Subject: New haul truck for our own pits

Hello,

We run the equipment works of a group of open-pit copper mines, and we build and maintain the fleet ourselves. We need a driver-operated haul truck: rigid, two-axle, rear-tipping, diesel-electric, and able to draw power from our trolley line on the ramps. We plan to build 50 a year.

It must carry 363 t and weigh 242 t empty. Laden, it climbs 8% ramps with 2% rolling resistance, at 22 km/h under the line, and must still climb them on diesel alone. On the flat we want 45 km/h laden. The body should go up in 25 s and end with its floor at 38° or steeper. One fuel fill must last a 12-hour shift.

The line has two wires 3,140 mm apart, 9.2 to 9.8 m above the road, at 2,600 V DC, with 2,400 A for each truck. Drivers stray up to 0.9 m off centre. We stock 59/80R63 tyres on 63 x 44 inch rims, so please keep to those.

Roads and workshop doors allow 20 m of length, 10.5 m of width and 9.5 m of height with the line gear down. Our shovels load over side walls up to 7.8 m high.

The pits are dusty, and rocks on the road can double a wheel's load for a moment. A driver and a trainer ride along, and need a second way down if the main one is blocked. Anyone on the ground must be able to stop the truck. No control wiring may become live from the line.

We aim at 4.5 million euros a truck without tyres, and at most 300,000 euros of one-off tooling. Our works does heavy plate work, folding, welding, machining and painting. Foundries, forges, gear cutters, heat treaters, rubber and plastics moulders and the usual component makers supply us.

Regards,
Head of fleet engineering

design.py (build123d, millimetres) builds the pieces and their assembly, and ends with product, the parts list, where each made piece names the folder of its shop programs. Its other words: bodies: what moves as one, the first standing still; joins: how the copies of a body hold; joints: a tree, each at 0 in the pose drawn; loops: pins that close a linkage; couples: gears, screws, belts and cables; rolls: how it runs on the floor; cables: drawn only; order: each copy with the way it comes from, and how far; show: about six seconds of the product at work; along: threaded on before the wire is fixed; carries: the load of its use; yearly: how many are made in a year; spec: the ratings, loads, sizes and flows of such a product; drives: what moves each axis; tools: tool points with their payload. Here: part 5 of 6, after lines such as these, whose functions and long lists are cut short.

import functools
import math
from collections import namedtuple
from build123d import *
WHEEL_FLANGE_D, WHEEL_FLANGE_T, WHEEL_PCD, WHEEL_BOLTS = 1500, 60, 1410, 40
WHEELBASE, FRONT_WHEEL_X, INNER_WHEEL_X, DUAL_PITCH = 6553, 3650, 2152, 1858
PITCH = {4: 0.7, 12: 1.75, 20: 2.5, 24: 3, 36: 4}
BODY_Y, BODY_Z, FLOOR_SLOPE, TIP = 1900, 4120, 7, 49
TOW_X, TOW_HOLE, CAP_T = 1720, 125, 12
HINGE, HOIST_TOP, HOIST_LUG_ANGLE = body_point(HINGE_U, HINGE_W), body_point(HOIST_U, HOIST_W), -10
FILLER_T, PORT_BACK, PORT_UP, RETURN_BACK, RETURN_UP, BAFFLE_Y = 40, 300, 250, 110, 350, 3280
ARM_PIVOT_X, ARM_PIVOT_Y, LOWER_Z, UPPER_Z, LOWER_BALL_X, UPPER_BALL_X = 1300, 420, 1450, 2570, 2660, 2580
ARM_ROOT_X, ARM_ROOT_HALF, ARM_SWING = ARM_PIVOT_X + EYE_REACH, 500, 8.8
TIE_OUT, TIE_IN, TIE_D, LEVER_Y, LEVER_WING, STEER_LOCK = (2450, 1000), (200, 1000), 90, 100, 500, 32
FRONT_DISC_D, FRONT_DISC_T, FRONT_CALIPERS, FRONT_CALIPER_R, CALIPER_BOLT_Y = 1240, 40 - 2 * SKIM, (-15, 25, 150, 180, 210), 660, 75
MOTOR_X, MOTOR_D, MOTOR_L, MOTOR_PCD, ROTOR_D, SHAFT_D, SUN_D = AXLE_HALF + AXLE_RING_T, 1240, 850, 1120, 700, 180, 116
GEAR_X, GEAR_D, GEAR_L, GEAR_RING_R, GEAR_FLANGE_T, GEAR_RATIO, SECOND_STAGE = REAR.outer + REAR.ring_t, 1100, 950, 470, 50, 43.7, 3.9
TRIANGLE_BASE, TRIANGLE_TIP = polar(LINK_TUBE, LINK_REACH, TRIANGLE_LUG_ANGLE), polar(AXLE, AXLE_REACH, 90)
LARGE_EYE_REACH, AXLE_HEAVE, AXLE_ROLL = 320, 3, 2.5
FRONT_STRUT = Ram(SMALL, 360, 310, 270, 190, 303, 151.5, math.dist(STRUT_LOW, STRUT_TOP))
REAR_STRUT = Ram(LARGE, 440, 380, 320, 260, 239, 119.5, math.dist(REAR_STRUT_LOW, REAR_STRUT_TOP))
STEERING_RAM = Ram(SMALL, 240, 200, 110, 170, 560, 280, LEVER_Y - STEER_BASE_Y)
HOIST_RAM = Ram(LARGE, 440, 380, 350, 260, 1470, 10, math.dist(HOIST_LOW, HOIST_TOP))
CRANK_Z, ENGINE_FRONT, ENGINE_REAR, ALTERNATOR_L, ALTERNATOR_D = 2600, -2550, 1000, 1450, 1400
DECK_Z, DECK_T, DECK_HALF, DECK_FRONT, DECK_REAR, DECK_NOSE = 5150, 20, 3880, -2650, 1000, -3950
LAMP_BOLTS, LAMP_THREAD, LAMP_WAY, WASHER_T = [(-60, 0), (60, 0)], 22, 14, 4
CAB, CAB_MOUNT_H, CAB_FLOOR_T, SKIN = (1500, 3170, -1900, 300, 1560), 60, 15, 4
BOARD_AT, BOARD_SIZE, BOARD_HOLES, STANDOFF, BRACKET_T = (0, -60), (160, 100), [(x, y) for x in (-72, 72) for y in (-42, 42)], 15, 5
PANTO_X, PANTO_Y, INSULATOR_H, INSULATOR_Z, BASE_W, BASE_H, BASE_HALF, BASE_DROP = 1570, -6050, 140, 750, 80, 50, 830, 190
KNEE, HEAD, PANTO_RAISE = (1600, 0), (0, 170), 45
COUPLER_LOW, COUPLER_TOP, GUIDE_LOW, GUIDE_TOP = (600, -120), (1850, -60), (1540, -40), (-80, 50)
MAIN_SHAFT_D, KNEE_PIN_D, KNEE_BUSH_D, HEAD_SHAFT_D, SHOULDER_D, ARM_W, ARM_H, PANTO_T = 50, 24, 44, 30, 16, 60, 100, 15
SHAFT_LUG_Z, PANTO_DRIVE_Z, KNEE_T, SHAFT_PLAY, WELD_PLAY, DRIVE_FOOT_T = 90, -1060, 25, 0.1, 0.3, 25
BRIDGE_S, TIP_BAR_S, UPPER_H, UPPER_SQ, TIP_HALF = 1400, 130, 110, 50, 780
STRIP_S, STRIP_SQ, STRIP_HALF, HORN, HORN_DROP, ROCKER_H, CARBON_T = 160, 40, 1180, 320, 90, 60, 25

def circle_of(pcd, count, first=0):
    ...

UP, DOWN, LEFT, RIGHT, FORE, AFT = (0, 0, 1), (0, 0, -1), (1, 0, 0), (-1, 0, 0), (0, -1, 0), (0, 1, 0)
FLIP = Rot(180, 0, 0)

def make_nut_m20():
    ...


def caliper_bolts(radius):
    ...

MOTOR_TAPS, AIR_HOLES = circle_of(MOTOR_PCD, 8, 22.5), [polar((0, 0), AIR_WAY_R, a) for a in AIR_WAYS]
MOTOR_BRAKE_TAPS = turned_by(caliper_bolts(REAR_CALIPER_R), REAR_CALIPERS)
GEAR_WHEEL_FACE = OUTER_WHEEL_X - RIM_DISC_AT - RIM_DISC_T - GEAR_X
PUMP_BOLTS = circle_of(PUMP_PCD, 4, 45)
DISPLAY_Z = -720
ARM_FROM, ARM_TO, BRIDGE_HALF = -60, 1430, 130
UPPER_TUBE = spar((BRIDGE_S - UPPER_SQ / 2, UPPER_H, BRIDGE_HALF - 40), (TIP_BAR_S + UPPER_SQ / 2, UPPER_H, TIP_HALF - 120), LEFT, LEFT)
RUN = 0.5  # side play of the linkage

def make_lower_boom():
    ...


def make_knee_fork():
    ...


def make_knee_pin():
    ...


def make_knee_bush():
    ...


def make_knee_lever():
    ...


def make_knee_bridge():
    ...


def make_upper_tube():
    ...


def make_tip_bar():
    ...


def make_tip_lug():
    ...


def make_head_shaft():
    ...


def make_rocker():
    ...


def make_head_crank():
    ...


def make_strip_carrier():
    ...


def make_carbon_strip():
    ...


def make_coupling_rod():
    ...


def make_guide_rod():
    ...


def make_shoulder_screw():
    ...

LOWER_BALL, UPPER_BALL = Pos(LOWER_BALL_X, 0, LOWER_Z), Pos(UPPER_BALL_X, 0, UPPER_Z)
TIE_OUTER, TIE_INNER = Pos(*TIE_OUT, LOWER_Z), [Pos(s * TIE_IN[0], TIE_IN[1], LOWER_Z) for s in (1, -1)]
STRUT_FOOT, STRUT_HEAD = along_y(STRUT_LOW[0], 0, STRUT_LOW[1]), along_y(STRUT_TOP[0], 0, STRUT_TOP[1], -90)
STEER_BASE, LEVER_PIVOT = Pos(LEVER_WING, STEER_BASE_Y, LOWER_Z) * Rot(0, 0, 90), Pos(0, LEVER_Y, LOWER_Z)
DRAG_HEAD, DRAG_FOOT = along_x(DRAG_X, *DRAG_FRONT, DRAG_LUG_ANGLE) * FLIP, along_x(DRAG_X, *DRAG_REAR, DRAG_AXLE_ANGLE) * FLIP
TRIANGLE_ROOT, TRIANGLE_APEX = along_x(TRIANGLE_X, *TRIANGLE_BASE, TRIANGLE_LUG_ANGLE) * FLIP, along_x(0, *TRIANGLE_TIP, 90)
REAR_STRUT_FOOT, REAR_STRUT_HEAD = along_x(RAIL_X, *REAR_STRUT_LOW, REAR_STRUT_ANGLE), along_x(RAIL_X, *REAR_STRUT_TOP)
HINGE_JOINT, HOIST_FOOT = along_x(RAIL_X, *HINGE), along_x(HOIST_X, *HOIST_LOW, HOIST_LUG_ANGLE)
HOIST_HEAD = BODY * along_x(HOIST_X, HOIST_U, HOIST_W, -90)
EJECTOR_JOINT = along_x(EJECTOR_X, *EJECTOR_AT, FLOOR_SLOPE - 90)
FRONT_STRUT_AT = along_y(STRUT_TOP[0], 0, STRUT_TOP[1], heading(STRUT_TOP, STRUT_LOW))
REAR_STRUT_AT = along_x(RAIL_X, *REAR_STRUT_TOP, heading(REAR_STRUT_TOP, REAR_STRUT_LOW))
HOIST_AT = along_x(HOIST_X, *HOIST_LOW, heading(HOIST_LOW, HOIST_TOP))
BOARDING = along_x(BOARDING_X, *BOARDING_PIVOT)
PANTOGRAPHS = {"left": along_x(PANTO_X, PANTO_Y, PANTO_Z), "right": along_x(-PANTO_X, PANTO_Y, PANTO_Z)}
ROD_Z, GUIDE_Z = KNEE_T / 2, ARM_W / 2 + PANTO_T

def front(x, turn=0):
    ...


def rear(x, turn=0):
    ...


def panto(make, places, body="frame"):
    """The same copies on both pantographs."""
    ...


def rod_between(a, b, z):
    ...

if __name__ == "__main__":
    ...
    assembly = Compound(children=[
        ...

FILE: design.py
        *panto(make_lower_boom, Location(Plane((ARM_FROM, 0, 0), x_dir=AFT, z_dir=LEFT)), "{} lower boom"),  # Lower boom
        *panto(make_knee_fork, [Pos(0, 0, z) for z in (ARM_W / 2, -GUIDE_Z)], "{} lower boom"),  # Knee fork
        *panto(make_knee_pin, Pos(*KNEE, -GUIDE_Z), "{} lower boom"),  # Knee pin
        *panto(make_nut_m20, Pos(*KNEE, -GUIDE_Z) * FLIP, "{} lower boom"),  # Nut M20
        *panto(make_knee_bush, Pos(*KNEE), "{} upper frame"),  # Knee bush
        *panto(make_knee_lever, Pos(0, 0, -KNEE_T / 2), "{} upper frame"),  # Knee lever
        *panto(make_knee_bridge, Pos(BRIDGE_S, UPPER_H, -BRIDGE_HALF), "{} upper frame"),  # Knee bridge
        *panto(make_upper_tube, [UPPER_TUBE.place, Pos(0, 2 * UPPER_H, 0) * FLIP * UPPER_TUBE.place], "{} upper frame"),  # Upper tube
        *panto(make_tip_bar, Pos(TIP_BAR_S, UPPER_H, -TIP_HALF), "{} upper frame"),  # Tip bar
        *panto(make_tip_lug, [Pos(0, 0, z) for z in (TIP_HALF, -TIP_HALF - PANTO_T)], "{} upper frame"),  # Tip lug
        *panto(make_head_shaft, Pos(*HEAD, -TIP_HALF - 2 * PANTO_T - 10), "{} head"),  # Head shaft
        *panto(make_rocker, [Pos(*HEAD, z) for z in (TIP_HALF + PANTO_T + RUN, -TIP_HALF - 2 * PANTO_T - RUN)], "{} head"),  # Rocker
        *panto(make_head_crank, Pos(0, 0, ARM_W / 2), "{} head"),  # Head crank
        *panto(make_strip_carrier, [Pos(s * STRIP_S, HEAD[1] + ROCKER_H + STRIP_SQ / 2) * Rot(0, 90, 0) for s in (-1, 1)], "{} head"),  # Strip carrier
        *panto(make_carbon_strip, [Pos(s * STRIP_S - STRIP_SQ / 2, HEAD[1] + ROCKER_H + STRIP_SQ) * Rot(0, 90, 0) for s in (-1, 1)], "{} head"),  # Carbon strip
        *panto(make_coupling_rod, rod_between(COUPLER_LOW, COUPLER_TOP, ROD_Z), "{} coupling rod"),  # Coupling rod
        *panto(make_guide_rod, rod_between(GUIDE_LOW, GUIDE_TOP, GUIDE_Z), "{} guide rod"),  # Guide rod
        *panto(make_shoulder_screw, Pos(*COUPLER_LOW, ROD_Z)),  # Shoulder screw
        *panto(make_shoulder_screw, Pos(*COUPLER_TOP, ROD_Z), "{} upper frame"),  # Shoulder screw
        *panto(make_shoulder_screw, Pos(*GUIDE_LOW, GUIDE_Z), "{} lower boom"),  # Shoulder screw
        *panto(make_shoulder_screw, Pos(*GUIDE_TOP, GUIDE_Z), "{} head"),  # Shoulder screw
    ])


# ================================================================ The product
WHITE, BODY_GREY, FRAME_GREY, BLACK, DARK = "#d8cfc0 paint", "#b5aeab paint", "#a8a3a3 paint", "#242426 paint", "#403e3d paint"
S355, WEAR, ALLOY, BRONZE = "structural steel S355", "wear steel 450 HB", "alloy steel 42CrMo4", "phosphor bronze"
MADE = [
    (S355, FRAME_GREY, "Rail web, Rail top flange, Rail bottom flange, Rail cap, Torque tube, Link tube, Tail tube, Torque tube lug, Link tube lug, Tail cheek, Bumper, Bumper cap, Tow lug, Push block, Collar column, Collar beam, Collar diaphragm, Collar cap, Strut pad, Arm bracket, Steering beam, Lever tongue, Small lug, Tank arm, Tank plate"),
    (S355, FRAME_GREY, "Strut rib, Small eye, Tie rod, Lever plate, Lever spacer, Knuckle plate, Knuckle lug, Steering arm, Foot arm, Right foot arm, Caliper carrier, Front spindle collar, Front inner seat, Front spindle seat, Front spindle tube, Front retainer, Front disc ring, Front hub ring, Front hub barrel, Front wheel flange, Hub cap"),
    (S355, FRAME_GREY, "Axle shell, Axle hatch, Axle ring, Axle frame, Axle lug, Apex gusset, Apex keeper, Drag link, Triangle link, Large eye, Spindle flange, Rear spindle collar, Rear inner seat, Rear spindle seat, Rear spindle tube, Rear retainer, Rear seal ring, Rear hub ring, Rear hub barrel, Rear wheel flange"),
    (S355, FRAME_GREY, "Tank pad, Fuel tank shell, Fuel tank end, Fuel tank baffle, Fuel tank lid, Oil tank shell, Oil tank end, Oil tank baffle, Oil tank lid, Filler neck"),
    (ALLOY, FRAME_GREY, "Lower arm, Upper arm, Arm eye, Apex eye"),
    (ALLOY, DARK, "Main shaft"),
    (ALLOY, "blackened steel", "Small pin, Knuckle pin, Large pin"),
    (S355, "blackened steel", "Thrust seat"),
    (BRONZE, "bronze", "Pivot bush, Knee bush"),
    ("steel C45", "ground steel", "Front brake disc, Rear brake disc"),
    (WEAR, BODY_GREY, "Floor half, Body side, Front wall"),
    (S355, BODY_GREY, "Top rail, Belt rail, Front stake, Rear stake, Wall stake, Floor rib, Rib cap, Body sill, Sill cap, Sill web, Hinge pad, Hinge eye, Hoist lug, Rock ejector, Canopy rear panel, Canopy front panel, Fascia, Deflector, Deflector back, Deflector cheek, Canopy bracket, Canopy wing"),
    (S355, WHITE, "Shroud foot, Deck foot, Shroud post, Shroud header, Shroud side, Grille bar, Main beam, Side beam, Cross beam, Outrigger, Beam cap, Cleaner guard, Stack flange, Exhaust stack, Cab floor, Cab wall, Cab back, Cab roof, Cab foot"),
    (S355, WHITE, "Cabinet hood, Cabinet front, Cabinet back, Cabinet panel, Trolley box hood, Trolley box front, Trolley box back, Grid box hood, Grid box side, Grid lid end, Grid box lid, Board bracket"),
    (S355, DARK, "Lower grille, Middle grille, Upper grille, Deck plate, Mudguard, Side ladder, Ladder stay, Landing, Platform, Landing bracket, Platform bracket, Platform rib, Stair tread, Toe board, Boarding lug, Boarding ladder, Boarding shaft"),
    (S355, "#dede2a paint", "Stringer"),
    (S355, BLACK, "Ladder handrail, Wing rail foot, Side rail foot, Nose rail foot, Wing handrail, Wing knee rail, Side handrail, Side knee rail, Nose handrail, Nose knee rail, Mirror post, Stair handrail, Stair stanchion, Landing handrail, Platform handrail, Platform knee rail, Gate rail"),
    (S355, BLACK, "Portal sill, Portal post, Portal lintel, Portal jib, Pantograph beam, Portal cap, Stud pad, Drive post, Drive seat, Portal lacing, Sway brace, Knee brace, Nose brace"),
    (S355, DARK, "Base bar, Base tie, Shaft lug, Coupler lug, Lower boom, Knee fork, Knee lever, Knee bridge, Upper tube, Tip bar, Tip lug, Head shaft, Rocker, Head crank, Strip carrier, Coupling rod, Guide rod"),
    ("FR4", "green plastic", "Interlock board"),
]


def male(d, length, start=(0, 0, 0), way=DOWN):
    return [{"male": True, "d": d, "pitch": PITCH[d], "from": list(start), "to": [a + length * b for a, b in zip(start, way)]}]


def female(d, mouths, way, depth):
    return [{**male(d, depth, mouth, way)[0], "male": False} for mouth in mouths]


def at_z(points, z):
    return [(x, y, z) for x, y in points]


def unit(name, finish, kg, material="steel", threads=None):
    return {"bought": name, "finish": finish, "material": material, "grams": round(kg * 1000, 1), **({"threads": threads} if threads else {})}


WHEEL, MOTOR = "tyre 59/80R63 mounted on a five-piece rim 63 x 44", "AC induction traction motor 2300 kW, 26 kN m peak, 3800 rpm, air cooled, with speed pickup"
GEARBOX, HOIST = "two-stage planetary gearbox 43.7:1, 1150 kN m", "two-stage double-acting telescopic hydraulic cylinder 380/300 x 2940, 172 bar"
STRUT_F, STRUT_R = (f"nitrogen-over-oil gas spring strut {size}, with pressure transducer" for size in ("310/270 x 303", "380/320 x 239"))
STEERING, SLEW = "hydraulic cylinder 200/110 x 560, 190 bar", "torque-controlled bevel gear motor 24 V 500 W, 3000 N m, with shrink disc, brake and encoder"
ROTARY = "rotary actuator 24 V 250 W, 900 N m, with shrink disc, brake and limit switches"
BEARING_F, BEARING_R = "taper roller bearing 500 x 700 x 120", "taper roller bearing 860 x 1080 x 140"
BALL_S, BALL_L = "maintenance-free spherical plain bearing GE 120, with spacer sleeves", "maintenance-free spherical plain bearing GE 180, with spacer sleeves"
BALL_AXIAL = "maintenance-free axial spherical plain bearing GX 180, 180 x 320 x 86"
LAMP_SOCKETS = female(12, at_z(LAMP_BOLTS, 0), UP, LAMP_THREAD)
BOUGHT = {
    "Tyre": unit(WHEEL, "black rubber", 5300, "rubber NR"), "Rim": unit(WHEEL, "#9b9da6 paint", 2100),
    "Wheel motor stator": unit(MOTOR, "#4a6a8a paint", 3300, threads=female(24, at_z(MOTOR_TAPS, 0), DOWN, 55) + female(24, at_z(MOTOR_BRAKE_TAPS, -MOTOR_L), UP, 60)),
    "Wheel motor rotor": unit(MOTOR, "copper", 1800),
    "Final drive housing": unit(GEARBOX, FRAME_GREY, 3000, threads=female(36, at_z(circle_of(WHEEL_PCD, WHEEL_BOLTS), GEAR_WHEEL_FACE), DOWN, GEAR_WHEEL_FACE)),
    "Final drive carrier": unit(GEARBOX, "ground steel", 1450), "Final drive first stage": unit(GEARBOX, "ground steel", 1000), "Final drive sun shaft": unit(GEARBOX, "ground steel", 235),
    "Front bearing cup": unit(BEARING_F, "ground steel", 62), "Front bearing cone": unit(BEARING_F, "ground steel", 85),
    "Rear bearing cup": unit(BEARING_R, "ground steel", 135), "Rear bearing cone": unit(BEARING_R, "ground steel", 170),
    "Front face seal": unit("metal face seal 600 x 700 with toric rings", "black rubber", 14, "rubber NBR"), "Rear face seal": unit("metal face seal 960 x 1080 with toric rings", "black rubber", 26, "rubber NBR"),
    "Small bearing ring": unit(BALL_S, "ground steel", 3.6), "Small bearing ball": unit(BALL_S, "ground steel", 6.9), "Knuckle bearing ball": unit(BALL_S, "ground steel", 5.8),
    "Thrust bearing ball": unit(BALL_AXIAL, "ground steel", 16), "Thrust bearing cup": unit(BALL_AXIAL, "ground steel", 15),
    "Large bearing ring": unit(BALL_L, "ground steel", 9.4), "Large bearing ball": unit(BALL_L, "ground steel", 16),
    "Front caliper": unit("hydraulic disc brake caliper, 4 pistons", "red paint", 80, threads=female(36, at_z(caliper_bolts(FRONT_CALIPER_R), 0), UP, 50)),
    "Rear caliper": unit("twin disc brake caliper, hydraulic service and spring-applied parking pistons", "red paint", 125),
    "Front strut barrel": unit(STRUT_F, FRAME_GREY, 560), "Front strut rod": unit(STRUT_F, "chrome", 480),
    "Rear strut barrel": unit(STRUT_R, FRAME_GREY, 380), "Rear strut rod": unit(STRUT_R, "chrome", 350),
    "Steering cylinder barrel": unit(STEERING, BLACK, 160), "Steering cylinder rod": unit(STEERING, "chrome", 105),
    "Hoist cylinder barrel": unit(HOIST, FRAME_GREY, 830), "Hoist cylinder stage": unit(HOIST, "chrome", 370), "Hoist cylinder rod": unit(HOIST, "chrome", 730),
    "Engine": unit("diesel engine V20 95 litres, 3000 kW at 1800 rpm, with 24 V 250 A charger and starters", "#5a6068 paint", 12000, "cast iron"),
    "Alternator": unit("brushless traction alternator 3200 kVA, SAE 00", "#4a6a8a paint", 8000, threads=female(24, [(x, ENGINE_REAR + ALTERNATOR_L, z) for x, z in PUMP_BOLTS], FORE, 60)),
    "Pump drive": unit("pump drive with hoist pump 1530 l/min, steering pump 350 l/min, relief, counterbalance and brake valves, and blower 4 m3/s", DARK, 750),
    "Radiator": unit("radiator module with fan 2400 mm", BLACK, 3800, "copper"),
    "Tank breather": unit("tank breather and filler M36", BLACK, 2, threads=male(36, FILLER_T)),
    "Body pad": unit("body pad 500 x 230 x 80, rubber on a steel plate", "black rubber", 30, "rubber NR"),
    "Cab mount": unit("rubber buffer 100 x 60, M20 stud and M20 socket", "black rubber", 1.2, "rubber NR", male(20, DECK_T) + female(20, [(0, 0, CAB_MOUNT_H)], DOWN, 35)),
    "Sensor": unit("speed and angle sensor 24 V, M12", "black plastic", 0.2, threads=male(12, 20)),
    "Headlamp": unit("LED headlamp 24 V 70 W", "#f6f4ea plastic", 2.5, "aluminium", LAMP_SOCKETS), "Fog lamp": unit("LED fog lamp 24 V 40 W", "#8c8c8c plastic", 2, "aluminium", LAMP_SOCKETS),
    "Indicator": unit("LED direction indicator 24 V 10 W", "#e8964a plastic", 1, "PC", male(12, CAP_T)), "Number display": unit("LED number display 24 V 30 W", "#c9c9cf plastic", 6, "PC", male(12, CAP_T)),
    "Reversing lamp": unit("LED reversing lamp 24 V 40 W", "#f6f4ea plastic", 2, "aluminium", male(12, CAP_T)), "Tail lamp": unit("LED tail and brake lamp 24 V 15 W", "#b3161c plastic", 1.2, "PC", male(12, CAP_T)),
    "Mirror": unit("mirror 560 x 300", "black plastic", 6, "ABS", male(20, 20)),
    "Stop station": unit("emergency stop station 24 V, 2 NC, with battery and start isolators", "black plastic", 3, "PA6", male(20, 20)),
    "Extinguisher": unit("fire extinguisher 6 kg on its bracket", "#a3202a paint", 11, threads=male(20, 20, (0, 85, 40), AFT)),
    "Suppressant cylinder": unit("fire suppressant cylinder 57 litres", "#a3202a paint", 120), "Accumulator": unit("steering accumulator 85 litres, 210 bar", BLACK, 290),
    "Air cleaner": unit("twin air cleaner with dust cups", "#333335 paint", 260, threads=female(12, [(0, 0, DISPLAY_Z)], AFT, 20)),
    "Windscreen": unit("laminated glass 6 mm, 1500 x 900", "#55666e glass", 20, "glass"), "Side window": unit("laminated glass 6 mm, 700 x 760", "#55666e glass", 8, "glass"),
    "Cab door": unit("cab door with glass, latch and concealed hinge frame", WHITE, 55), "Door glass": unit("cab door with glass, latch and concealed hinge frame", "#55666e glass", 6, "glass"),
    "Seat": unit("air suspension seat", "black plastic", 45), "Console": unit("driver's console 24 V with steering wheel, display, controller and emergency stop", "black plastic", 60),
    "Inverter": unit("IGBT traction inverter 2600 V 1200 A, liquid cooled, with link capacitors, gate drivers and chopper", "#7d8791 paint", 900, "aluminium"),
    "Rectifier": unit("three-phase rectifier 2600 V 1600 A", "#7d8791 paint", 450, "aluminium"),
    "Battery box": unit("battery box 24 V 400 Ah lead-acid, with isolator, fuses, contactors and CAN input and output module", BLACK, 290, "PP"),
    "Line breaker": unit("DC high-speed breaker 3000 V 3000 A with surge arrester, 24 V coil", "#7d8791 paint", 220), "Line choke": unit("line choke 3000 A", "copper", 1100),
    "Resistor grid": unit("braking resistor 4500 kW with two fans", "stainless steel", 2200, "stainless steel 304"),
    "Ladder drive case": unit(ROTARY, BLACK, 14), "Ladder drive output": unit(ROTARY, "zinc steel", 7),
    "Pantograph drive case": unit(SLEW, DARK, 34), "Pantograph drive output": unit(SLEW, "zinc steel", 14),
    "Insulator": unit("post insulator 3 kV, M20", "#6b4a3c plastic", 2.6, "bakelite", male(20, 20) + female(20, [(0, 0, INSULATOR_H)], DOWN, 40)),
    "Insulating shaft": unit("shaft insulator 3 kV, 4500 N m, glass-epoxy tube with silicone sheds, shrink disc hub and journal 50", "#6b4a3c plastic", 22, "filament-wound GRP"),
    "Carbon strip": unit("carbon contact strip 2220 x 40 x 25", "#8a8484 plastic", 4.5, "carbon"),
    "Shoulder screw": unit("shoulder screw ISO 7379, 16 x 16, M12", "blackened steel", 0.08, threads=male(12, 18)),
    "Knee pin": unit("shoulder screw ISO 7379, 24 x 90, M20", "blackened steel", 0.5, threads=male(20, 27)),
    "Nut M20": unit("all-metal lock nut ISO 7042, M20", "zinc steel", 0.07, threads=female(20, [(0, 0, 0)], UP, 22)), "Nut M12": {"bought": "ISO4032 M12"},
    "Grommet": unit("cable grommet for a 170 hole", "black rubber", 0.2, "rubber EPDM"), "Wide grommet": unit("cable grommet for a 260 hole", "black rubber", 0.3, "rubber EPDM"),
    "Board standoff": unit("hexagon standoff M4 x 15, male and female", "brass", 0.005, "brass C360", male(4, 6) + female(4, [(0, 0, STANDOFF)], DOWN, 9)),
    "Board screw": {"bought": "ISO7045 M4x8"}, "Washer M12": unit("extra large washer ISO 7094, 13.5 x 44 x 4", "zinc steel", 0.043),
    # All bolts are of class 10.9, torqued and set with thread locker
    "Short bolt M12": {"bought": "ISO4017 M12x16"}, "Long bolt M12": {"bought": "ISO4017 M12x30"}, "Short bolt M20": {"bought": "ISO4017 M20x25"},
    "Bolt M12": {"bought": "ISO4017 M12x25"}, "Bolt M20": {"bought": "ISO4017 M20x45"}, "Long bolt M20": {"bought": "ISO4017 M20x80"},
    "Bolt M24": {"bought": "ISO4017 M24x80"}, "Long bolt M24": unit("hexagon bolt M24 x 220, class 10.9", "blackened steel", 0.9, threads=male(24, 220)),
    "Bolt M36": unit("hexagon bolt M36 x 90, class 10.9", "blackened steel", 1.15, threads=male(36, 90)), "Long bolt M36": unit("hexagon bolt M36 x 240, class 10.9", "blackened steel", 2.35, threads=male(36, 240)),
}
PIECES = {name: {"folder": name.lower().replace(" ", "_"), "material": material, "finish": finish} for material, finish, names in MADE for name in names.split(", ")} | BOUGHT


def point(place):
    return [round(v, 3) for v in place.position]


def joint(name, kind, on, moves, at, axis, span=None, **more):
    return {"name": name, "type": kind, "on": on, "moves": moves, "at": list(at), "axis": list(axis), **({"range": span} if span else {}), **more}


def loop(a, b, at, axis, **more):
    return {"between": [a, b], "at": list(at), "axis": list(axis), **more}


JOINTS, LOOPS, COUPLES, DRIVES = [], [], [], []
JOINTS += [
    joint("tip", "hinge", "frame", "body", (0, *HINGE), RIGHT, [0, TIP]),
    joint("steer", "hinge", "frame", "lever", point(LEVER_PIVOT), UP, [-STEER_LOCK, STEER_LOCK]),
    joint("rear heave", "hinge", "frame", "triangle", (0, *TRIANGLE_BASE), LEFT, [-AXLE_HEAVE, AXLE_HEAVE]),
    joint("axle", "ball", "triangle", "axle", point(TRIANGLE_APEX), AFT, {"tilt": [-4, 4], "lean": [-4, 4], "turn": [-AXLE_ROLL, AXLE_ROLL]}),
    joint("boarding", "hinge", "frame", "boarding ladder", point(BOARDING), LEFT, [0, 165]),
]
DRIVES += [
    {"joint": "tip", "by": ["Hoist cylinder barrel-1", "Hoist cylinder rod-1"], "rated": 12.7e6, "peak": 12.7e6, "speed": 2.3},  # both cylinders' first stages, 1.95 MN each on an arm of 3.26 m; the rods, 1.22 MN, take over at half the lift; one is named
    {"joint": "steer", "by": ["Steering cylinder barrel-1", "Steering cylinder rod-1"], "rated": 430e3, "peak": 500e3, "speed": 12},  # both cylinders, 597 kN pushing and 416 kN pulling on 0.5 m; one is named
    {"joint": "boarding", "by": ["Ladder drive case-1", "Ladder drive output-1"], "rated": 900, "peak": 1400, "speed": 12, "brake": True},
]
for n, (side, s) in enumerate((("left", 1), ("right", -1)), 1):
    def here(place):
        x, y, z = point(place)
        return [s * x, y, z]

    def ram_way(place):
        way = Plane(place).x_dir
        return [s * way.X, way.Y, way.Z]

    def strut(name, ram, place):
        return joint(f"{side} {name}", "slide", f"{side} {name}", f"{side} {name} rod", here(place), ram_way(place), [-ram.out, ram.stroke - ram.out], holds_by=[f"{name.capitalize()} barrel-{n}", f"{name.capitalize()} rod-{n}"])

    def on_panto(p):
        return point(PANTOGRAPHS[side] * Pos(*p))

    JOINTS += [
        joint(f"{side} lower arm", "hinge", "frame", f"{side} lower arm", (s * ARM_PIVOT_X, 0, LOWER_Z), (0, -s, 0), [-ARM_SWING, ARM_SWING]),
        joint(f"{side} upper arm", "hinge", "frame", f"{side} upper arm", (s * ARM_PIVOT_X, 0, UPPER_Z), (0, -s, 0), [-10, 10]),
        joint(f"{side} knuckle", "ball", f"{side} lower arm", f"{side} knuckle", here(LOWER_BALL), UP, {"tilt": [-10, 10], "lean": [-10, 10], "turn": [-34, 34]}),
        joint(f"{side} tie rod", "ball", "lever", f"{side} tie rod", here(TIE_INNER[0]), UP, {"tilt": [-6, 6], "lean": [-6, 6], "turn": [-40, 40]}),
        joint(f"{side} front wheel", "hinge", f"{side} knuckle", f"{side} front wheel", here(front(FRONT_WHEEL_X)), LEFT),
        joint(f"{side} front strut top", "hinge", "frame", f"{side} front strut", here(STRUT_HEAD), AFT, [-2, 2]),
        strut("front strut", FRONT_STRUT, FRONT_STRUT_AT),
        joint(f"{side} steering cylinder", "hinge", "frame", f"{side} steering cylinder", here(STEER_BASE), UP, [-4, 4]),
        joint(f"{side} steering rod", "slide", f"{side} steering cylinder", f"{side} steering rod", here(STEER_BASE), AFT, [-STEERING_RAM.out, STEERING_RAM.out]),
        joint(f"{side} drag link", "ball", "frame", f"{side} drag link", here(DRAG_HEAD), LEFT, {"tilt": [-3, 3], "lean": [-3, 3], "turn": [-4, 4]}),
        joint(f"{side} rear strut top", "ball", "frame", f"{side} rear strut", here(REAR_STRUT_HEAD), LEFT, {"tilt": [-4, 4], "lean": [-4, 4], "turn": [-3, 3]}),
        strut("rear strut", REAR_STRUT, REAR_STRUT_AT),
        joint(f"{side} rear wheel", "hinge", "axle", f"{side} rear wheel", here(rear(INNER_WHEEL_X)), LEFT),
        joint(f"{side} rotor", "hinge", "axle", f"{side} rotor", here(rear(MOTOR_X)), LEFT),
        joint(f"{side} first stage", "hinge", "axle", f"{side} first stage", here(rear(GEAR_X + 300)), LEFT),
        joint(f"{side} hoist foot", "hinge", "frame", f"{side} hoist barrel", here(HOIST_FOOT), LEFT, [-8, 8]),
        joint(f"{side} hoist stage", "slide", f"{side} hoist barrel", f"{side} hoist stage", here(HOIST_AT), ram_way(HOIST_AT), [-HOIST_RAM.out, HOIST_RAM.stroke - HOIST_RAM.out]),
        joint(f"{side} hoist rod", "slide", f"{side} hoist stage", f"{side} hoist rod", here(HOIST_AT), ram_way(HOIST_AT), [-HOIST_RAM.out, HOIST_RAM.stroke - HOIST_RAM.out]),
        joint(f"{side} ejector", "hinge", "body", f"{side} ejector", here(EJECTOR_JOINT), LEFT, slack=True),
        joint(f"{side} pantograph", "hinge", "frame", f"{side} lower boom", on_panto((0, 0)), LEFT, [0, PANTO_RAISE]),
        joint(f"{side} knee", "hinge", f"{side} lower boom", f"{side} upper frame", on_panto(KNEE), LEFT),
        joint(f"{side} head", "hinge", f"{side} upper frame", f"{side} head", on_panto(HEAD), LEFT),
        joint(f"{side} coupling rod", "hinge", "frame", f"{side} coupling rod", on_panto((*COUPLER_LOW, ROD_Z)), LEFT),
        joint(f"{side} guide rod", "hinge", f"{side} lower boom", f"{side} guide rod", on_panto((*GUIDE_LOW, GUIDE_Z)), LEFT),
    ]
    LOOPS += [
        loop(f"{side} knuckle", f"{side} upper arm", here(UPPER_BALL), UP, type="ball"),
        loop(f"{side} tie rod", f"{side} knuckle", here(TIE_OUTER), UP, type="ball"),
        loop(f"{side} front strut rod", f"{side} lower arm", here(STRUT_FOOT), AFT),
        loop(f"{side} steering rod", "lever", (s * LEVER_WING, LEVER_Y, LOWER_Z), UP),
        loop(f"{side} drag link", "axle", here(DRAG_FOOT), LEFT, type="ball"),
        loop(f"{side} rear strut rod", "axle", here(REAR_STRUT_FOOT), LEFT, type="ball"),
        loop(f"{side} hoist rod", "body", here(HOIST_HEAD), LEFT),
        loop(f"{side} coupling rod", f"{side} upper frame", on_panto((*COUPLER_TOP, ROD_Z)), LEFT),
        loop(f"{side} guide rod", f"{side} head", on_panto((*GUIDE_TOP, GUIDE_Z)), LEFT),
    ]
    COUPLES += [
        {"follows": f"{side} rotor", "drive": f"{side} rear wheel", "ratio": -GEAR_RATIO, "between": [f"Final drive sun shaft-{n}", f"Final drive housing-{n}"], "unit": True},
        {"follows": f"{side} first stage", "drive": f"{side} rear wheel", "ratio": -SECOND_STAGE, "between": [f"Final drive first stage-{n}", f"Final drive housing-{n}"], "unit": True},
    ]
    DRIVES += [
        {"joint": f"{side} rear wheel", "by": [f"Wheel motor stator-{n}", f"Wheel motor rotor-{n}"], "rated": 630e3, "peak": 1100e3, "speed": 445, "brake": True},  # 56 km/h on unladen tyres
        {"joint": f"{side} pantograph", "by": [f"Pantograph drive case-{n}", f"Pantograph drive output-{n}"], "rated": 3000, "peak": 4500, "speed": 6, "brake": True},
    ]


# ================================================================ Order of assembly, and what each step joins; welds are MAG fillet and butt welds
# In a weldment every seam where two pieces meet is welded; the joins name the main ones
# Each hollow output or hub slides on its shaft by hand, and its shrink disc then clamps it; it is drawn gripping
JOINS = []


def named(text):
    """Copies by name; Rib-1..3 stands for three of them."""
    names = []
    for item in text.split(", "):
        name, _, numbers = item.rpartition("-")
        names += [f"{name}-{k}" for k in range(int(numbers.split("..")[0]), int(numbers.split("..")[1]) + 1)] if ".." in item else [item]
    return names


def put(copies, *moves, **joins):
    """A step. moves: the way that the copies come from and how far, then further ways and distances if they come round a corner."""
    for how, partners in joins.items():
        pairs = partners if isinstance(partners, dict) else dict.fromkeys(named(copies), partners)
        JOINS.extend([copy, other, how] for copy, others in pairs.items() for other in named(others))
    path = [[travel * v for v in way] for way, travel in zip(moves[::2], moves[1::2])]
    return {"put": named(copies), **({"path": path} if len(path) > 1 else {"from": list(moves[0]), "travel": moves[1]} if path else {})}


def group(name, steps):
    return {"group": name, "steps": steps}


ORDER = [
    group("frame", [
        group("left rail", [
            put("Rail web-1"),
            put("Rail bottom flange-1", UP, 2800, weld="Rail web-1"),
            put("Rail top flange-1", UP, 2400, weld="Rail web-1"),
            put("Rail web-2", UP, 2800, weld="Rail bottom flange-1, Rail top flange-1"),
            put("Rail cap-1", UP, 1000, weld="Rail web-1, Rail bottom flange-1, Rail top flange-1, Rail web-2"),
        ]),
        put("@left rail"),
        put("Torque tube-1", LEFT, 3000, weld="Rail web-1..2"),
        put("Link tube-1", LEFT, 3000, weld="Rail web-1..2"),
        put("Tail tube-1", LEFT, 3000, weld="Rail web-1..2"),
        group("right rail", [
            put("Rail web-3"),
            put("Rail bottom flange-2", UP, 2800, weld="Rail web-3"),
            put("Rail top flange-2", UP, 2400, weld="Rail web-3"),
            put("Rail web-4", UP, 2800, weld="Rail bottom flange-2, Rail top flange-2"),
            put("Rail cap-2", UP, 1000, weld="Rail web-3, Rail bottom flange-2, Rail top flange-2, Rail web-4"),
        ]),
        put("@right rail", RIGHT, 1100, weld={"Rail web-3": "Torque tube-1, Link tube-1, Tail tube-1", "Rail web-4": "Torque tube-1, Link tube-1, Tail tube-1"}),
        put("Torque tube lug-1..2", AFT, 5200, weld="Torque tube-1"),
        put("Torque tube lug-3", LEFT, 300, weld="Torque tube-1"),
        put("Torque tube lug-4..6", AFT, 5200, weld="Torque tube-1"),
        put("Torque tube lug-7", RIGHT, 300, weld="Torque tube-1"),
        put("Torque tube lug-8", AFT, 5000, weld="Torque tube-1"),
        put("Link tube lug-1..4", (0, 0.9893, 0.1456), 150, UP, 1200, weld="Link tube-1"),
        put("Tail cheek-1", UP, 1400, weld="Rail web-2"),
        put("Tail cheek-2", UP, 1500, weld="Rail web-1"),
        put("Tail cheek-3", UP, 1500, weld="Rail web-4"),
        put("Tail cheek-4", UP, 1500, weld="Rail web-3"),
        group("bumper", [
            put("Bumper-1"),
            put("Bumper cap-1..2", UP, 600, weld="Bumper-1"),
            put("Tow lug-1", LEFT, 1000, weld="Bumper-1"),
            put("Tow lug-2", RIGHT, 1000, weld="Bumper-1"),
            put("Push block-1", UP, 700, weld="Bumper-1"),
        ]),
        put("@bumper", UP, 3200, weld={"Bumper-1": "Rail web-1..4"}),
        put("Collar column-1", UP, 1800, weld="Rail web-1, Rail top flange-1, Rail web-2"),
        put("Collar column-2", UP, 1900, weld="Rail web-3, Rail top flange-2, Rail web-4"),
        group("collar", [
            put("Collar beam-1"),
            put("Collar diaphragm-1", LEFT, 1100, weld="Collar beam-1"),
            put("Collar diaphragm-2", LEFT, 900, weld="Collar beam-1"),
            put("Collar diaphragm-3", LEFT, 700, weld="Collar beam-1"),
            put("Collar diaphragm-4", LEFT, 500, weld="Collar beam-1"),
            put("Collar diaphragm-5", RIGHT, 1100, weld="Collar beam-1"),
            put("Collar diaphragm-6", RIGHT, 900, weld="Collar beam-1"),
            put("Collar diaphragm-7", RIGHT, 700, weld="Collar beam-1"),
            put("Collar diaphragm-8", RIGHT, 500, weld="Collar beam-1"),
        ]),
        put("@collar", UP, 100, weld={"Collar beam-1": "Collar column-1..2"}),
        put("Collar cap-1..2", UP, 700, weld="Collar beam-1"),
        put("Strut pad-1", LEFT, 1000, weld="Collar beam-1"),
        put("Strut pad-2", RIGHT, 1000, weld="Collar beam-1"),
        put("Arm bracket-1..4", UP, 3700, weld="Rail web-2"),
        put("Arm bracket-5..8", UP, 3700, weld="Rail web-4"),
        put("Steering beam-1", DOWN, 1400, weld="Rail bottom flange-1, Rail web-2, Rail bottom flange-2, Rail web-4"),
        put("Lever tongue-1", AFT, 9700, weld="Steering beam-1"),
        put("Small lug-1..2", LEFT, 900, weld="Strut pad-1"),
        put("Small lug-3", UP, 3400, weld="Steering beam-1"),
        put("Small lug-4", LEFT, 2400, weld="Steering beam-1"),
        put("Small lug-5..6", RIGHT, 900, weld="Strut pad-2"),
        put("Small lug-7", UP, 3400, weld="Steering beam-1"),
        put("Small lug-8", RIGHT, 2400, weld="Steering beam-1"),
        put("Tank arm-1", UP, 2500, weld="Rail web-2"),
        put("Tank arm-2", UP, 2500, weld="Rail web-4"),
        put("Tank plate-1", UP, 3500, weld="Torque tube-1, Tank arm-1"),
        put("Tank plate-2", UP, 3500, weld="Torque tube-1, Tank arm-2"),
    ]),
    put("@frame"),
    put("Pivot bush-1", DOWN, 500, press="Lever tongue-1"),
    put("Body pad-1", UP, 1200),
    put("Bolt M20-1..2", (0, -0.1219, 0.9925), 100),
    put("Body pad-2", UP, 1100),
    put("Bolt M20-3..4", (0, -0.1219, 0.9925), 100),
    put("Body pad-3", UP, 1000),
    put("Bolt M20-5..6", (0, -0.1219, 0.9925), 100),
    put("Body pad-4", UP, 1200),
    put("Bolt M20-7..8", (0, -0.1219, 0.9925), 100),
    put("Body pad-5", UP, 1100),
    put("Bolt M20-9..10", (0, -0.1219, 0.9925), 100),
    put("Body pad-6", UP, 1000),
    put("Bolt M20-11..12", (0, -0.1219, 0.9925), 100),
    put("Sensor-3", LEFT, 1600),
    put("Sensor-4", UP, 3500),
    group("steering lever", [
        put("Lever plate-2"),
        put("Lever spacer-1", UP, 100, weld="Lever plate-2"),
        put("Lever plate-1", UP, 100, weld="Lever spacer-1"),
    ]),
    put("@steering lever", AFT, 500, UP, 3700),
    put("Small pin-23", UP, 800, FORE, 4000),
    put("Bolt M20-35", UP, 60, LEFT, 2600),
    put("Steering cylinder barrel-1, Steering cylinder rod-1", LEFT, 300, DOWN, 600),
    put("Small pin-19", UP, 350),
    put("Small pin-21", UP, 800, FORE, 4000),
    put("Bolt M20-31", UP, 100),
    put("Bolt M20-33", UP, 60, LEFT, 2100),
    group("left lower arm", [
        group("left lower arm weldment", [
            put("Lower arm-1"),
            put("Strut rib-1..2", UP, 400, weld="Lower arm-1"),
            put("Arm eye-1", FORE, 200, weld="Lower arm-1"),
            put("Arm eye-2", AFT, 200, weld="Lower arm-1"),
        ]),
        put("@left lower arm weldment"),
        put("Small bearing ring-1, Small bearing ball-1", FORE, 200, press={"Small bearing ring-1": "Arm eye-1"}),
        put("Small bearing ring-3, Small bearing ball-3", AFT, 200, press={"Small bearing ring-3": "Arm eye-2"}),
        put("Small bearing ring-15, Knuckle bearing ball-1", UP, 300, press={"Small bearing ring-15": "Lower arm-1"}),
        put("Thrust seat-1", DOWN, 100, press="Lower arm-1"),
        put("Thrust bearing ball-1, Thrust bearing cup-1", DOWN, 100, press={"Thrust bearing ball-1": "Thrust seat-1"}),
    ]),
    put("@left lower arm", LEFT, 1600),
    put("Small pin-1", FORE, 350, UP, 3600),
    put("Small pin-3", AFT, 350, UP, 3600),
    put("Bolt M20-13", FORE, 100, UP, 3500),
    put("Bolt M20-15", AFT, 100),
    group("left upper arm", [
        group("left upper arm weldment", [
            put("Upper arm-1"),
            put("Arm eye-5", FORE, 200, weld="Upper arm-1"),
            put("Arm eye-6", AFT, 200, weld="Upper arm-1"),
        ]),
        put("@left upper arm weldment"),
        put("Small bearing ring-5, Small bearing ball-5", FORE, 200, press={"Small bearing ring-5": "Arm eye-5"}),
        put("Small bearing ring-7, Small bearing ball-7", AFT, 200, press={"Small bearing ring-7": "Arm eye-6"}),
        put("Small bearing ring-9, Small bearing ball-9", UP, 300, press={"Small bearing ring-9": "Upper arm-1"}),
    ]),
    put("@left upper arm, Front strut barrel-1, Front strut rod-1", LEFT, 1700),
    put("Small pin-5", FORE, 350),
    put("Small pin-7", AFT, 350, UP, 2500),
    put("Small pin-15", FORE, 350, LEFT, 700),
    put("Small pin-17", FORE, 350),
    put("Bolt M20-17", FORE, 100),
    put("Bolt M20-19", AFT, 100, UP, 2400),
    put("Bolt M20-27", FORE, 100, LEFT, 600),
    put("Bolt M20-29", FORE, 100),
    group("left knuckle", [
        put("Knuckle plate-1"),
        put("Knuckle lug-1", UP, 200, weld="Knuckle plate-1"),
        put("Knuckle lug-2", FORE, 600, weld="Knuckle plate-1"),
        put("Steering arm-1", FORE, 1500, weld="Knuckle plate-1"),
        put("Foot arm-1", FORE, 1500, weld="Knuckle plate-1"),
        put("Caliper carrier-1", UP, 1500, weld="Knuckle plate-1"),
        put("Front spindle collar-1", UP, 1100, weld="Caliper carrier-1"),
        put("Front inner seat-1", UP, 1000, weld="Front spindle collar-1"),
        put("Front spindle tube-1", UP, 1000, weld="Front inner seat-1"),
        put("Front spindle seat-1", UP, 1000, weld="Front spindle tube-1"),
    ]),

    put("@left knuckle", LEFT, 600),
    put("Knuckle pin-1", UP, 480, AFT, 8200),
    put("Small pin-9", UP, 350),
    put("Bolt M20-38", UP, 100, FORE, 3800),
    put("Bolt M20-21", UP, 100),
    group("left tie rod", [
        group("left tie rod weldment", [
            put("Tie rod-1"),
            put("Small eye-1..2", UP, 200, weld="Tie rod-1"),
        ]),
        put("@left tie rod weldment"),
        put("Small bearing ring-11, Small bearing ball-11", UP, 200, press={"Small bearing ring-11": "Small eye-1"}),
        put("Small bearing ring-13, Small bearing ball-13", UP, 200, press={"Small bearing ring-13": "Small eye-2"}),
    ]),
    put("@left tie rod", LEFT, 4300),
    put("Small pin-11, Small pin-13", UP, 350),
    put("Bolt M20-23, Bolt M20-25", UP, 100),
    put("Sensor-1", RIGHT, 50, UP, 2600),
    put("Front face seal-1", LEFT, 1100, press="Front spindle collar-1"),
    put("Front bearing cone-1, Front bearing cup-1", LEFT, 1100, press={"Front bearing cone-1": "Front inner seat-1"}),
    group("left front hub", [
        group("left front hub weldment", [
            put("Front hub barrel-1"),
            put("Front wheel flange-1", LEFT, 100, weld="Front hub barrel-1"),
            put("Front disc ring-1", UP, 1300, weld="Front hub barrel-1"),
            put("Front hub ring-1", LEFT, 100, weld="Front hub barrel-1, Front wheel flange-1"),
        ]),
        put("@left front hub weldment"),
        put("Front brake disc-1", UP, 1400),
        put("Bolt M36-21..40", RIGHT, 150),
    ]),
    put("@left front hub", LEFT, 1200, press={"Front disc ring-1": "Front bearing cup-1"}),
    put("Front bearing cone-2, Front bearing cup-2", LEFT, 200, press={"Front bearing cone-2": "Front spindle seat-1", "Front bearing cup-2": "Front hub ring-1"}),
    put("Front retainer-1", LEFT, 100),
    put("Bolt M24-1..6", LEFT, 150),
    put("Front caliper-1", AFT, 7600),
    put("Bolt M36-1..2", RIGHT, 150, UP, 3200),
    put("Front caliper-2", UP, 2900),
    put("Bolt M36-3..4", RIGHT, 150, UP, 2800),
    put("Front caliper-3", UP, 2800),
    put("Bolt M36-5..6", RIGHT, 150, UP, 2700),
    put("Front caliper-4", FORE, 3300),
    put("Bolt M36-7..8", RIGHT, 150, UP, 3100),
    put("Front caliper-5", FORE, 3400),
    put("Bolt M36-9..10", RIGHT, 150, UP, 3400),
    put("Hub cap-1", LEFT, 100),
    put("Bolt M24-13..20", LEFT, 150),
    put("Short bolt M20-1", LEFT, 100),
    put("Steering cylinder barrel-2, Steering cylinder rod-2", RIGHT, 300, DOWN, 600),
    put("Small pin-20", UP, 350),
    put("Small pin-22", UP, 800, FORE, 4000),
    put("Bolt M20-32", UP, 100),
    put("Bolt M20-34", UP, 60, RIGHT, 2300),
    group("right lower arm", [
        group("right lower arm weldment", [
            put("Lower arm-2"),
            put("Strut rib-3..4", UP, 400, weld="Lower arm-2"),
            put("Arm eye-3", FORE, 200, weld="Lower arm-2"),
            put("Arm eye-4", AFT, 200, weld="Lower arm-2"),
        ]),
        put("@right lower arm weldment"),
        put("Small bearing ring-2, Small bearing ball-2", FORE, 200, press={"Small bearing ring-2": "Arm eye-3"}),
        put("Small bearing ring-4, Small bearing ball-4", AFT, 200, press={"Small bearing ring-4": "Arm eye-4"}),
        put("Small bearing ring-16, Knuckle bearing ball-2", UP, 300, press={"Small bearing ring-16": "Lower arm-2"}),
        put("Thrust seat-2", DOWN, 100, press="Lower arm-2"),
        put("Thrust bearing ball-2, Thrust bearing cup-2", DOWN, 100, press={"Thrust bearing ball-2": "Thrust seat-2"}),
    ]),
    put("@right lower arm", RIGHT, 1600),
    put("Small pin-2", FORE, 350, UP, 3600),
    put("Small pin-4", AFT, 350, UP, 3600),
    put("Bolt M20-14", FORE, 100, UP, 3500),
    put("Bolt M20-16", AFT, 100),
    group("right upper arm", [
        group("right upper arm weldment", [
            put("Upper arm-2"),
            put("Arm eye-7", FORE, 200, weld="Upper arm-2"),
            put("Arm eye-8", AFT, 200, weld="Upper arm-2"),
        ]),
        put("@right upper arm weldment"),
        put("Small bearing ring-6, Small bearing ball-6", FORE, 200, press={"Small bearing ring-6": "Arm eye-7"}),
        put("Small bearing ring-8, Small bearing ball-8", AFT, 200, press={"Small bearing ring-8": "Arm eye-8"}),
        put("Small bearing ring-10, Small bearing ball-10", UP, 300, press={"Small bearing ring-10": "Upper arm-2"}),
    ]),
    put("@right upper arm, Front strut barrel-2, Front strut rod-2", RIGHT, 1700),
    put("Small pin-6", FORE, 350),
    put("Small pin-8", AFT, 350, UP, 2500),
    put("Small pin-16", FORE, 350, RIGHT, 700),
    put("Small pin-18", FORE, 350),
    put("Bolt M20-18", FORE, 100),
    put("Bolt M20-20", AFT, 100, UP, 2400),
    put("Bolt M20-28", FORE, 100, RIGHT, 600),
    put("Bolt M20-30", FORE, 100),
    group("right knuckle", [
        put("Knuckle plate-2"),
        put("Knuckle lug-3", UP, 200, weld="Knuckle plate-2"),
        put("Knuckle lug-4", FORE, 600, weld="Knuckle plate-2"),
        put("Steering arm-2", FORE, 1500, weld="Knuckle plate-2"),
        put("Right foot arm-1", FORE, 1500, weld="Knuckle plate-2"),
        put("Caliper carrier-2", UP, 1500, weld="Knuckle plate-2"),
        put("Front spindle collar-2", UP, 1100, weld="Caliper carrier-2"),
        put("Front inner seat-2", UP, 1000, weld="Front spindle collar-2"),
        put("Front spindle tube-2", UP, 1000, weld="Front inner seat-2"),
        put("Front spindle seat-2", UP, 1000, weld="Front spindle tube-2"),
    ]),
    put("@right knuckle", RIGHT, 600),
    put("Knuckle pin-2", UP, 480, AFT, 8200),
    put("Small pin-10", UP, 350),
    put("Bolt M20-39", UP, 100, FORE, 3800),
    put("Bolt M20-22", UP, 100),
    group("right tie rod", [
        group("right tie rod weldment", [
            put("Tie rod-2"),
            put("Small eye-3..4", UP, 200, weld="Tie rod-2"),
        ]),
        put("@right tie rod weldment"),
        put("Small bearing ring-12, Small bearing ball-12", UP, 200, press={"Small bearing ring-12": "Small eye-3"}),
        put("Small bearing ring-14, Small bearing ball-14", UP, 200, press={"Small bearing ring-14": "Small eye-4"}),
    ]),
    put("@right tie rod", RIGHT, 4300),
    put("Small pin-12, Small pin-14", UP, 350),
    put("Bolt M20-24, Bolt M20-26", UP, 100),
    put("Sensor-2", LEFT, 50, UP, 2600),
    put("Front face seal-2", RIGHT, 1100, press="Front spindle collar-2"),
    put("Front bearing cone-3, Front bearing cup-3", RIGHT, 1100, press={"Front bearing cone-3": "Front inner seat-2"}),
    group("right front hub", [
        group("right front hub weldment", [
            put("Front hub barrel-2"),
            put("Front wheel flange-2", RIGHT, 100, weld="Front hub barrel-2"),
            put("Front disc ring-2", UP, 1300, weld="Front hub barrel-2"),
            put("Front hub ring-2", RIGHT, 100, weld="Front hub barrel-2, Front wheel flange-2"),
        ]),
        put("@right front hub weldment"),
        put("Front brake disc-2", UP, 1400),
        put("Bolt M36-41..60", LEFT, 150),
    ]),
    put("@right front hub", RIGHT, 1200, press={"Front disc ring-2": "Front bearing cup-3"}),
    put("Front bearing cone-4, Front bearing cup-4", RIGHT, 200, press={"Front bearing cone-4": "Front spindle seat-2", "Front bearing cup-4": "Front hub ring-2"}),
    put("Front retainer-2", RIGHT, 100),
    put("Bolt M24-7..12", RIGHT, 150),
    put("Front caliper-6", AFT, 7600),
    put("Bolt M36-11..12", LEFT, 150, UP, 3200),
    put("Front caliper-7", UP, 2900),
    put("Bolt M36-13..14", LEFT, 150, UP, 2800),
    put("Front caliper-8", UP, 2800),
    put("Bolt M36-15..16", LEFT, 150, UP, 2700),
    put("Front caliper-9", FORE, 3300),
    put("Bolt M36-17..18", LEFT, 150, UP, 3100),
    put("Front caliper-10", FORE, 3400),
    put("Bolt M36-19..20", LEFT, 150, UP, 3400),
    put("Hub cap-2", RIGHT, 100),
    put("Bolt M24-21..28", RIGHT, 150),
    put("Short bolt M20-2", RIGHT, 100),
    group("triangle link", [
        group("triangle weldment", [
            put("Triangle link-1"),
            put("Large eye-1", LEFT, 200, weld="Triangle link-1"),
            put("Large eye-2", RIGHT, 200, weld="Triangle link-1"),
            put("Apex eye-1", RIGHT, 700, weld="Triangle link-1"),
        ]),
        put("@triangle weldment"),
        put("Large bearing ring-5, Large bearing ball-5", LEFT, 300, press={"Large bearing ring-5": "Large eye-1"}),
        put("Large bearing ring-6, Large bearing ball-6", RIGHT, 300, press={"Large bearing ring-6": "Large eye-2"}),
        put("Large bearing ring-7, Large bearing ball-7", LEFT, 800, press={"Large bearing ring-7": "Apex eye-1"}),
        put("Apex keeper-1", LEFT, 600),
        put("Long bolt M20-1..8", LEFT, 150),
    ]),
    put("@triangle link", UP, 2000),
    put("Large pin-5", RIGHT, 500, UP, 1900),
    put("Large pin-6", LEFT, 500, UP, 1900),
    put("Bolt M20-44", RIGHT, 100, UP, 1800),
    put("Bolt M20-45", LEFT, 100, UP, 1800),
    group("axle box", [
        put("Axle shell-1"),
        put("Axle frame-1..2", LEFT, 900, weld="Axle shell-1"),
        put("Axle frame-3..4", RIGHT, 900, weld="Axle shell-1"),
        put("Axle ring-1..2", UP, 1900, weld="Axle shell-1"),
        put("Axle lug-1..2", UP, 600, weld="Axle shell-1"),
        put("Axle lug-3..5", LEFT, 900, weld="Axle shell-1"),
        put("Axle lug-6", AFT, 600, weld="Axle shell-1"),
        put("Axle lug-7..9", RIGHT, 900, weld="Axle shell-1"),
        put("Axle lug-10", AFT, 600, weld="Axle shell-1"),
        put("Apex gusset-1", UP, 500, weld="Axle lug-1"),
        put("Apex gusset-2", UP, 500, weld="Axle lug-2"),
    ]),
    put("@axle box", DOWN, 2400),
    put("Large pin-7", LEFT, 500, UP, 1900),
    put("Bolt M20-46", LEFT, 100, UP, 1700),
    group("left drag link", [
        put("Drag link-1"),
        put("Large bearing ring-1, Large bearing ball-1", RIGHT, 200, press={"Large bearing ring-1": "Drag link-1"}),
        put("Large bearing ring-3, Large bearing ball-3", RIGHT, 300, press={"Large bearing ring-3": "Drag link-1"}),
    ]),
    put("@left drag link", DOWN, 700),
    put("Large pin-1", RIGHT, 500, UP, 3700),
    put("Large pin-3", RIGHT, 500, DOWN, 600),
    put("Bolt M20-40", RIGHT, 100, UP, 3600),
    put("Bolt M20-42", RIGHT, 100, DOWN, 400),
    group("left rear strut", [
        put("Rear strut barrel-1, Rear strut rod-1"),
        put("Large bearing ring-8, Large bearing ball-8", LEFT, 400, press={"Large bearing ring-8": "Rear strut barrel-1"}),
        put("Large bearing ring-10, Large bearing ball-10", LEFT, 400, press={"Large bearing ring-10": "Rear strut rod-1"}),
    ]),
    put("@left rear strut", AFT, 600),
    put("Large pin-8, Large pin-10", LEFT, 500),
    put("Bolt M20-47, Bolt M20-49", LEFT, 100),
    group("right drag link", [
        put("Drag link-2"),
        put("Large bearing ring-2, Large bearing ball-2", LEFT, 200, press={"Large bearing ring-2": "Drag link-2"}),
        put("Large bearing ring-4, Large bearing ball-4", LEFT, 300, press={"Large bearing ring-4": "Drag link-2"}),
    ]),
    put("@right drag link", DOWN, 700),
    put("Large pin-2", LEFT, 500, UP, 3700),
    put("Large pin-4", LEFT, 500, DOWN, 600),
    put("Bolt M20-41", LEFT, 100, UP, 3600),
    put("Bolt M20-43", LEFT, 100, DOWN, 400),
    group("right rear strut", [
        put("Rear strut barrel-2, Rear strut rod-2"),
        put("Large bearing ring-9, Large bearing ball-9", RIGHT, 400, press={"Large bearing ring-9": "Rear strut barrel-2"}),
        put("Large bearing ring-11, Large bearing ball-11", RIGHT, 400, press={"Large bearing ring-11": "Rear strut rod-2"}),
    ]),
    put("@right rear strut", AFT, 600),
    put("Large pin-9, Large pin-11", RIGHT, 500),
    put("Bolt M20-48, Bolt M20-50", RIGHT, 100),
    group("left wheel motor", [
        group("left rear spindle", [
            put("Spindle flange-1"),
            put("Rear spindle collar-1", UP, 1400, weld="Spindle flange-1"),
            put("Rear inner seat-1", UP, 1400, weld="Rear spindle collar-1"),
            put("Rear spindle tube-1", UP, 1400, weld="Rear inner seat-1"),
            put("Rear spindle seat-1", UP, 1400, weld="Rear spindle tube-1"),
        ]),
        put("@left rear spindle"),
        put("Wheel motor stator-1, Wheel motor rotor-1", RIGHT, 200),
        put("Long bolt M24-1..8", LEFT, 300),
        put("Rear brake disc-1..2", RIGHT, 300, press="Wheel motor rotor-1"),
        put("Rear caliper-1", AFT, 700),
        put("Bolt M24-29..30", RIGHT, 150),
        put("Rear caliper-2", FORE, 700),
        put("Bolt M24-31..32", RIGHT, 150),
    ]),
    put("@left wheel motor", LEFT, 4400),
    put("Long bolt M36-1..24", LEFT, 300),
    put("Rear face seal-1", LEFT, 2900, press="Rear spindle collar-1"),
    put("Rear bearing cone-1, Rear bearing cup-1", LEFT, 2900, press={"Rear bearing cone-1": "Rear inner seat-1"}),
    group("left rear hub", [
        put("Rear hub barrel-1"),
        put("Rear wheel flange-1", LEFT, 600, weld="Rear hub barrel-1"),
        put("Rear seal ring-1", UP, 1400, weld="Rear hub barrel-1"),
        put("Rear hub ring-1", UP, 1500, weld="Rear hub barrel-1"),
    ]),
    put("@left rear hub", LEFT, 2900, press={"Rear seal ring-1": "Rear bearing cup-1"}),
    put("Rear bearing cone-2, Rear bearing cup-2", LEFT, 1300, press={"Rear bearing cone-2": "Rear spindle seat-1", "Rear bearing cup-2": "Rear hub ring-1"}),
    put("Rear retainer-1", LEFT, 1100),
    put("Bolt M24-37..48", LEFT, 150),
    group("right wheel motor", [
        group("right rear spindle", [
            put("Spindle flange-2"),
            put("Rear spindle collar-2", UP, 1400, weld="Spindle flange-2"),
            put("Rear inner seat-2", UP, 1400, weld="Rear spindle collar-2"),
            put("Rear spindle tube-2", UP, 1400, weld="Rear inner seat-2"),
            put("Rear spindle seat-2", UP, 1400, weld="Rear spindle tube-2"),
        ]),
        put("@right rear spindle"),
        put("Wheel motor stator-2, Wheel motor rotor-2", LEFT, 200),
        put("Long bolt M24-9..16", RIGHT, 300),
        put("Rear brake disc-3..4", LEFT, 300, press="Wheel motor rotor-2"),
        put("Rear caliper-3", AFT, 700),
        put("Bolt M24-33..34", LEFT, 150),
        put("Rear caliper-4", FORE, 700),
        put("Bolt M24-35..36", LEFT, 150),
    ]),
    put("@right wheel motor", RIGHT, 4400),
    put("Long bolt M36-25..48", RIGHT, 300),
    put("Rear face seal-2", RIGHT, 2900, press="Rear spindle collar-2"),
    put("Rear bearing cone-3, Rear bearing cup-3", RIGHT, 2900, press={"Rear bearing cone-3": "Rear inner seat-2"}),
    group("right rear hub", [
        put("Rear hub barrel-2"),
        put("Rear wheel flange-2", RIGHT, 600, weld="Rear hub barrel-2"),
        put("Rear seal ring-2", UP, 1400, weld="Rear hub barrel-2"),
        put("Rear hub ring-2", UP, 1500, weld="Rear hub barrel-2"),
    ]),
    put("@right rear hub", RIGHT, 2900, press={"Rear seal ring-2": "Rear bearing cup-3"}),
    put("Rear bearing cone-4, Rear bearing cup-4", RIGHT, 1300, press={"Rear bearing cone-4": "Rear spindle seat-2", "Rear bearing cup-4": "Rear hub ring-2"}),
    put("Rear retainer-2", RIGHT, 1100),
    put("Bolt M24-49..60", RIGHT, 150),
    put("Axle hatch-1", AFT, 800),
    put("Bolt M20-57..58", (0, 0.8616, -0.5075), 100),
    put("Bolt M20-59..60", (0, 0.9833, 0.1822), 100),
    put("Engine-1", FORE, 4800),
    put("Bolt M24-61..62, Bolt M24-64..65", UP, 150),
    put("Alternator-1", UP, 3100),
    put("Bolt M24-63, Bolt M24-66", UP, 150),
    put("Pump drive-1", UP, 2800),
    put("Bolt M24-67..68", AFT, 150, UP, 2100),
    put("Bolt M24-69..70", AFT, 800, UP, 2600),
    put("Radiator-1", UP, 3200),
    put("Bolt M20-61..62", UP, 100),
    put("Hoist cylinder barrel-1, Hoist cylinder stage-1, Hoist cylinder rod-1", UP, 3400),
    put("Large pin-14", LEFT, 500),
    put("Bolt M20-53", LEFT, 100),
    put("Hoist cylinder barrel-2, Hoist cylinder stage-2, Hoist cylinder rod-2", UP, 3400),
    put("Large pin-15", RIGHT, 500),
    put("Bolt M20-54", RIGHT, 100),
    group("fuel tank", [
        put("Fuel tank shell-1"),
        put("Fuel tank baffle-1", UP, 1900, weld="Fuel tank shell-1"),
        put("Fuel tank end-1..2", UP, 1900, weld="Fuel tank shell-1"),
        put("Fuel tank lid-1", UP, 100, weld="Fuel tank shell-1, Fuel tank end-1..2"),
        put("Filler neck-1", UP, 100, weld="Fuel tank lid-1"),
        put("Tank pad-1", UP, 1100, weld="Fuel tank shell-1"),
    ]),
    put("@fuel tank", UP, 3500),
    put("Bolt M36-381..386", RIGHT, 150, UP, 2600),
    group("oil tank", [
        put("Oil tank shell-1"),
        put("Oil tank baffle-1", UP, 1900, weld="Oil tank shell-1"),
        put("Oil tank end-1..2", UP, 1900, weld="Oil tank shell-1"),
        put("Oil tank lid-1", UP, 100, weld="Oil tank shell-1, Oil tank end-1..2"),
        put("Filler neck-2", UP, 100, weld="Oil tank lid-1"),
        put("Tank pad-2", UP, 1100, weld="Oil tank shell-1"),
    ]),
    put("@oil tank", UP, 3500),
    put("Bolt M36-387..392", LEFT, 150, UP, 2600),
    put("Tank breather-1..2", UP, 1700),
    group("superstructure with lamps", [
        group("superstructure", [
            put("Deck plate-1"),
            put("Main beam-1", LEFT, 2200, weld="Deck plate-1"),
            put("Main beam-2", RIGHT, 2200, weld="Deck plate-1"),
            put("Cross beam-1", FORE, 1500, weld="Deck plate-1, Main beam-1..2"),
            put("Cross beam-2", AFT, 200, weld="Deck plate-1, Main beam-1..2"),
            put("Outrigger-1..3", LEFT, 2100, weld="Deck plate-1, Main beam-1"),
            put("Outrigger-4..6", RIGHT, 2100, weld="Deck plate-1, Main beam-2"),
            put("Side beam-1", LEFT, 200, weld="Deck plate-1, Outrigger-1..3"),
            put("Side beam-2", RIGHT, 200, weld="Deck plate-1, Outrigger-4..6"),
            put("Beam cap-1", UP, 300, weld="Side beam-1"),
            put("Beam cap-2", UP, 300, weld="Side beam-2"),
            put("Deck foot-1", LEFT, 2400, weld="Main beam-1"),
            put("Deck foot-2", RIGHT, 2400, weld="Main beam-2"),
            group("shroud", [
                put("Shroud post-1"),
                put("Shroud header-1", UP, 400, weld="Shroud post-1"),
                put("Grille bar-1", UP, 3300, weld="Shroud post-1"),
                put("Grille bar-2..3", FORE, 400, weld="Shroud post-1"),
                put("Shroud post-2", UP, 3400, weld="Shroud header-1, Grille bar-1..3"),
                put("Lower grille-1", (0, -0.9945, -0.1045), 400, weld="Shroud post-1, Grille bar-1..2, Shroud post-2"),
                put("Middle grille-1", (0, -0.9945, -0.1045), 300, weld="Shroud post-1, Grille bar-2..3, Shroud post-2"),
                put("Upper grille-1", (0, -0.9945, -0.1045), 200, weld="Shroud post-1, Shroud header-1, Grille bar-3, Shroud post-2"),
                put("Shroud foot-1", LEFT, 400, weld="Shroud post-1"),
                put("Shroud foot-2", RIGHT, 400, weld="Shroud post-2"),
            ]),
            put("@shroud", LEFT, 5800, weld={"Shroud post-1": "Deck plate-1", "Shroud post-2": "Deck plate-1"}),
            put("Shroud side-1", UP, 3400, weld="Main beam-1, Shroud post-1, Shroud foot-1"),
            put("Shroud side-2", UP, 3400, weld="Main beam-2, Shroud post-2, Shroud foot-2"),
            put("Cleaner guard-1", UP, 1300, weld="Side beam-1"),
            put("Cleaner guard-2", UP, 1300, weld="Side beam-2"),
            put("Mudguard-1", UP, 1100, weld="Outrigger-3, Side beam-1"),
            put("Mudguard-2", UP, 1100, weld="Outrigger-6, Side beam-2"),
            put("Ladder stay-1..2", UP, 3100, weld="Shroud side-1"),
            put("Ladder stay-3..4", UP, 3100, weld="Shroud side-2"),
            put("Side ladder-1", UP, 3400, weld="Ladder stay-1..2"),
            put("Side ladder-2", UP, 3400, weld="Ladder stay-3..4"),
            put("Ladder handrail-1", UP, 3100, weld="Side ladder-1"),
            put("Ladder handrail-2", UP, 3100, weld="Side ladder-2"),
            put("Landing bracket-1", RIGHT, 2500, weld="Shroud post-2"),
            put("Landing bracket-2", FORE, 800, weld="Shroud post-2"),
            put("Landing-1", UP, 400, weld="Landing bracket-1..2"),
            put("Platform bracket-1..2", LEFT, 2600, weld="Shroud post-1"),
            put("Platform-1", FORE, 1000, weld="Platform bracket-1..2"),
            put("Platform rib-1", FORE, 500, weld="Platform bracket-2, Platform-1"),
            put("Platform rib-2", DOWN, 400, weld="Platform bracket-2, Platform-1"),
            group("stair", [
                put("Stringer-2"),
                put("Stair tread-1..13", UP, 2800, weld="Stringer-2"),
                put("Stringer-1", UP, 3100, weld="Stair tread-1..13"),
                put("Stair handrail-1", UP, 3000, weld="Stringer-1"),
                put("Stair handrail-2", UP, 3500, weld="Stringer-2"),
                put("Stair stanchion-1..2", FORE, 100, weld="Stringer-1, Stair handrail-1"),
            ]),
            put("@stair", UP, 3200, weld={"Stringer-2": "Landing-1, Platform-1", "Stringer-1": "Landing-1, Platform-1"}),
            put("Toe board-1", UP, 3700, weld="Platform-1"),
            put("Boarding lug-1..2", UP, 3600, weld="Toe board-1"),
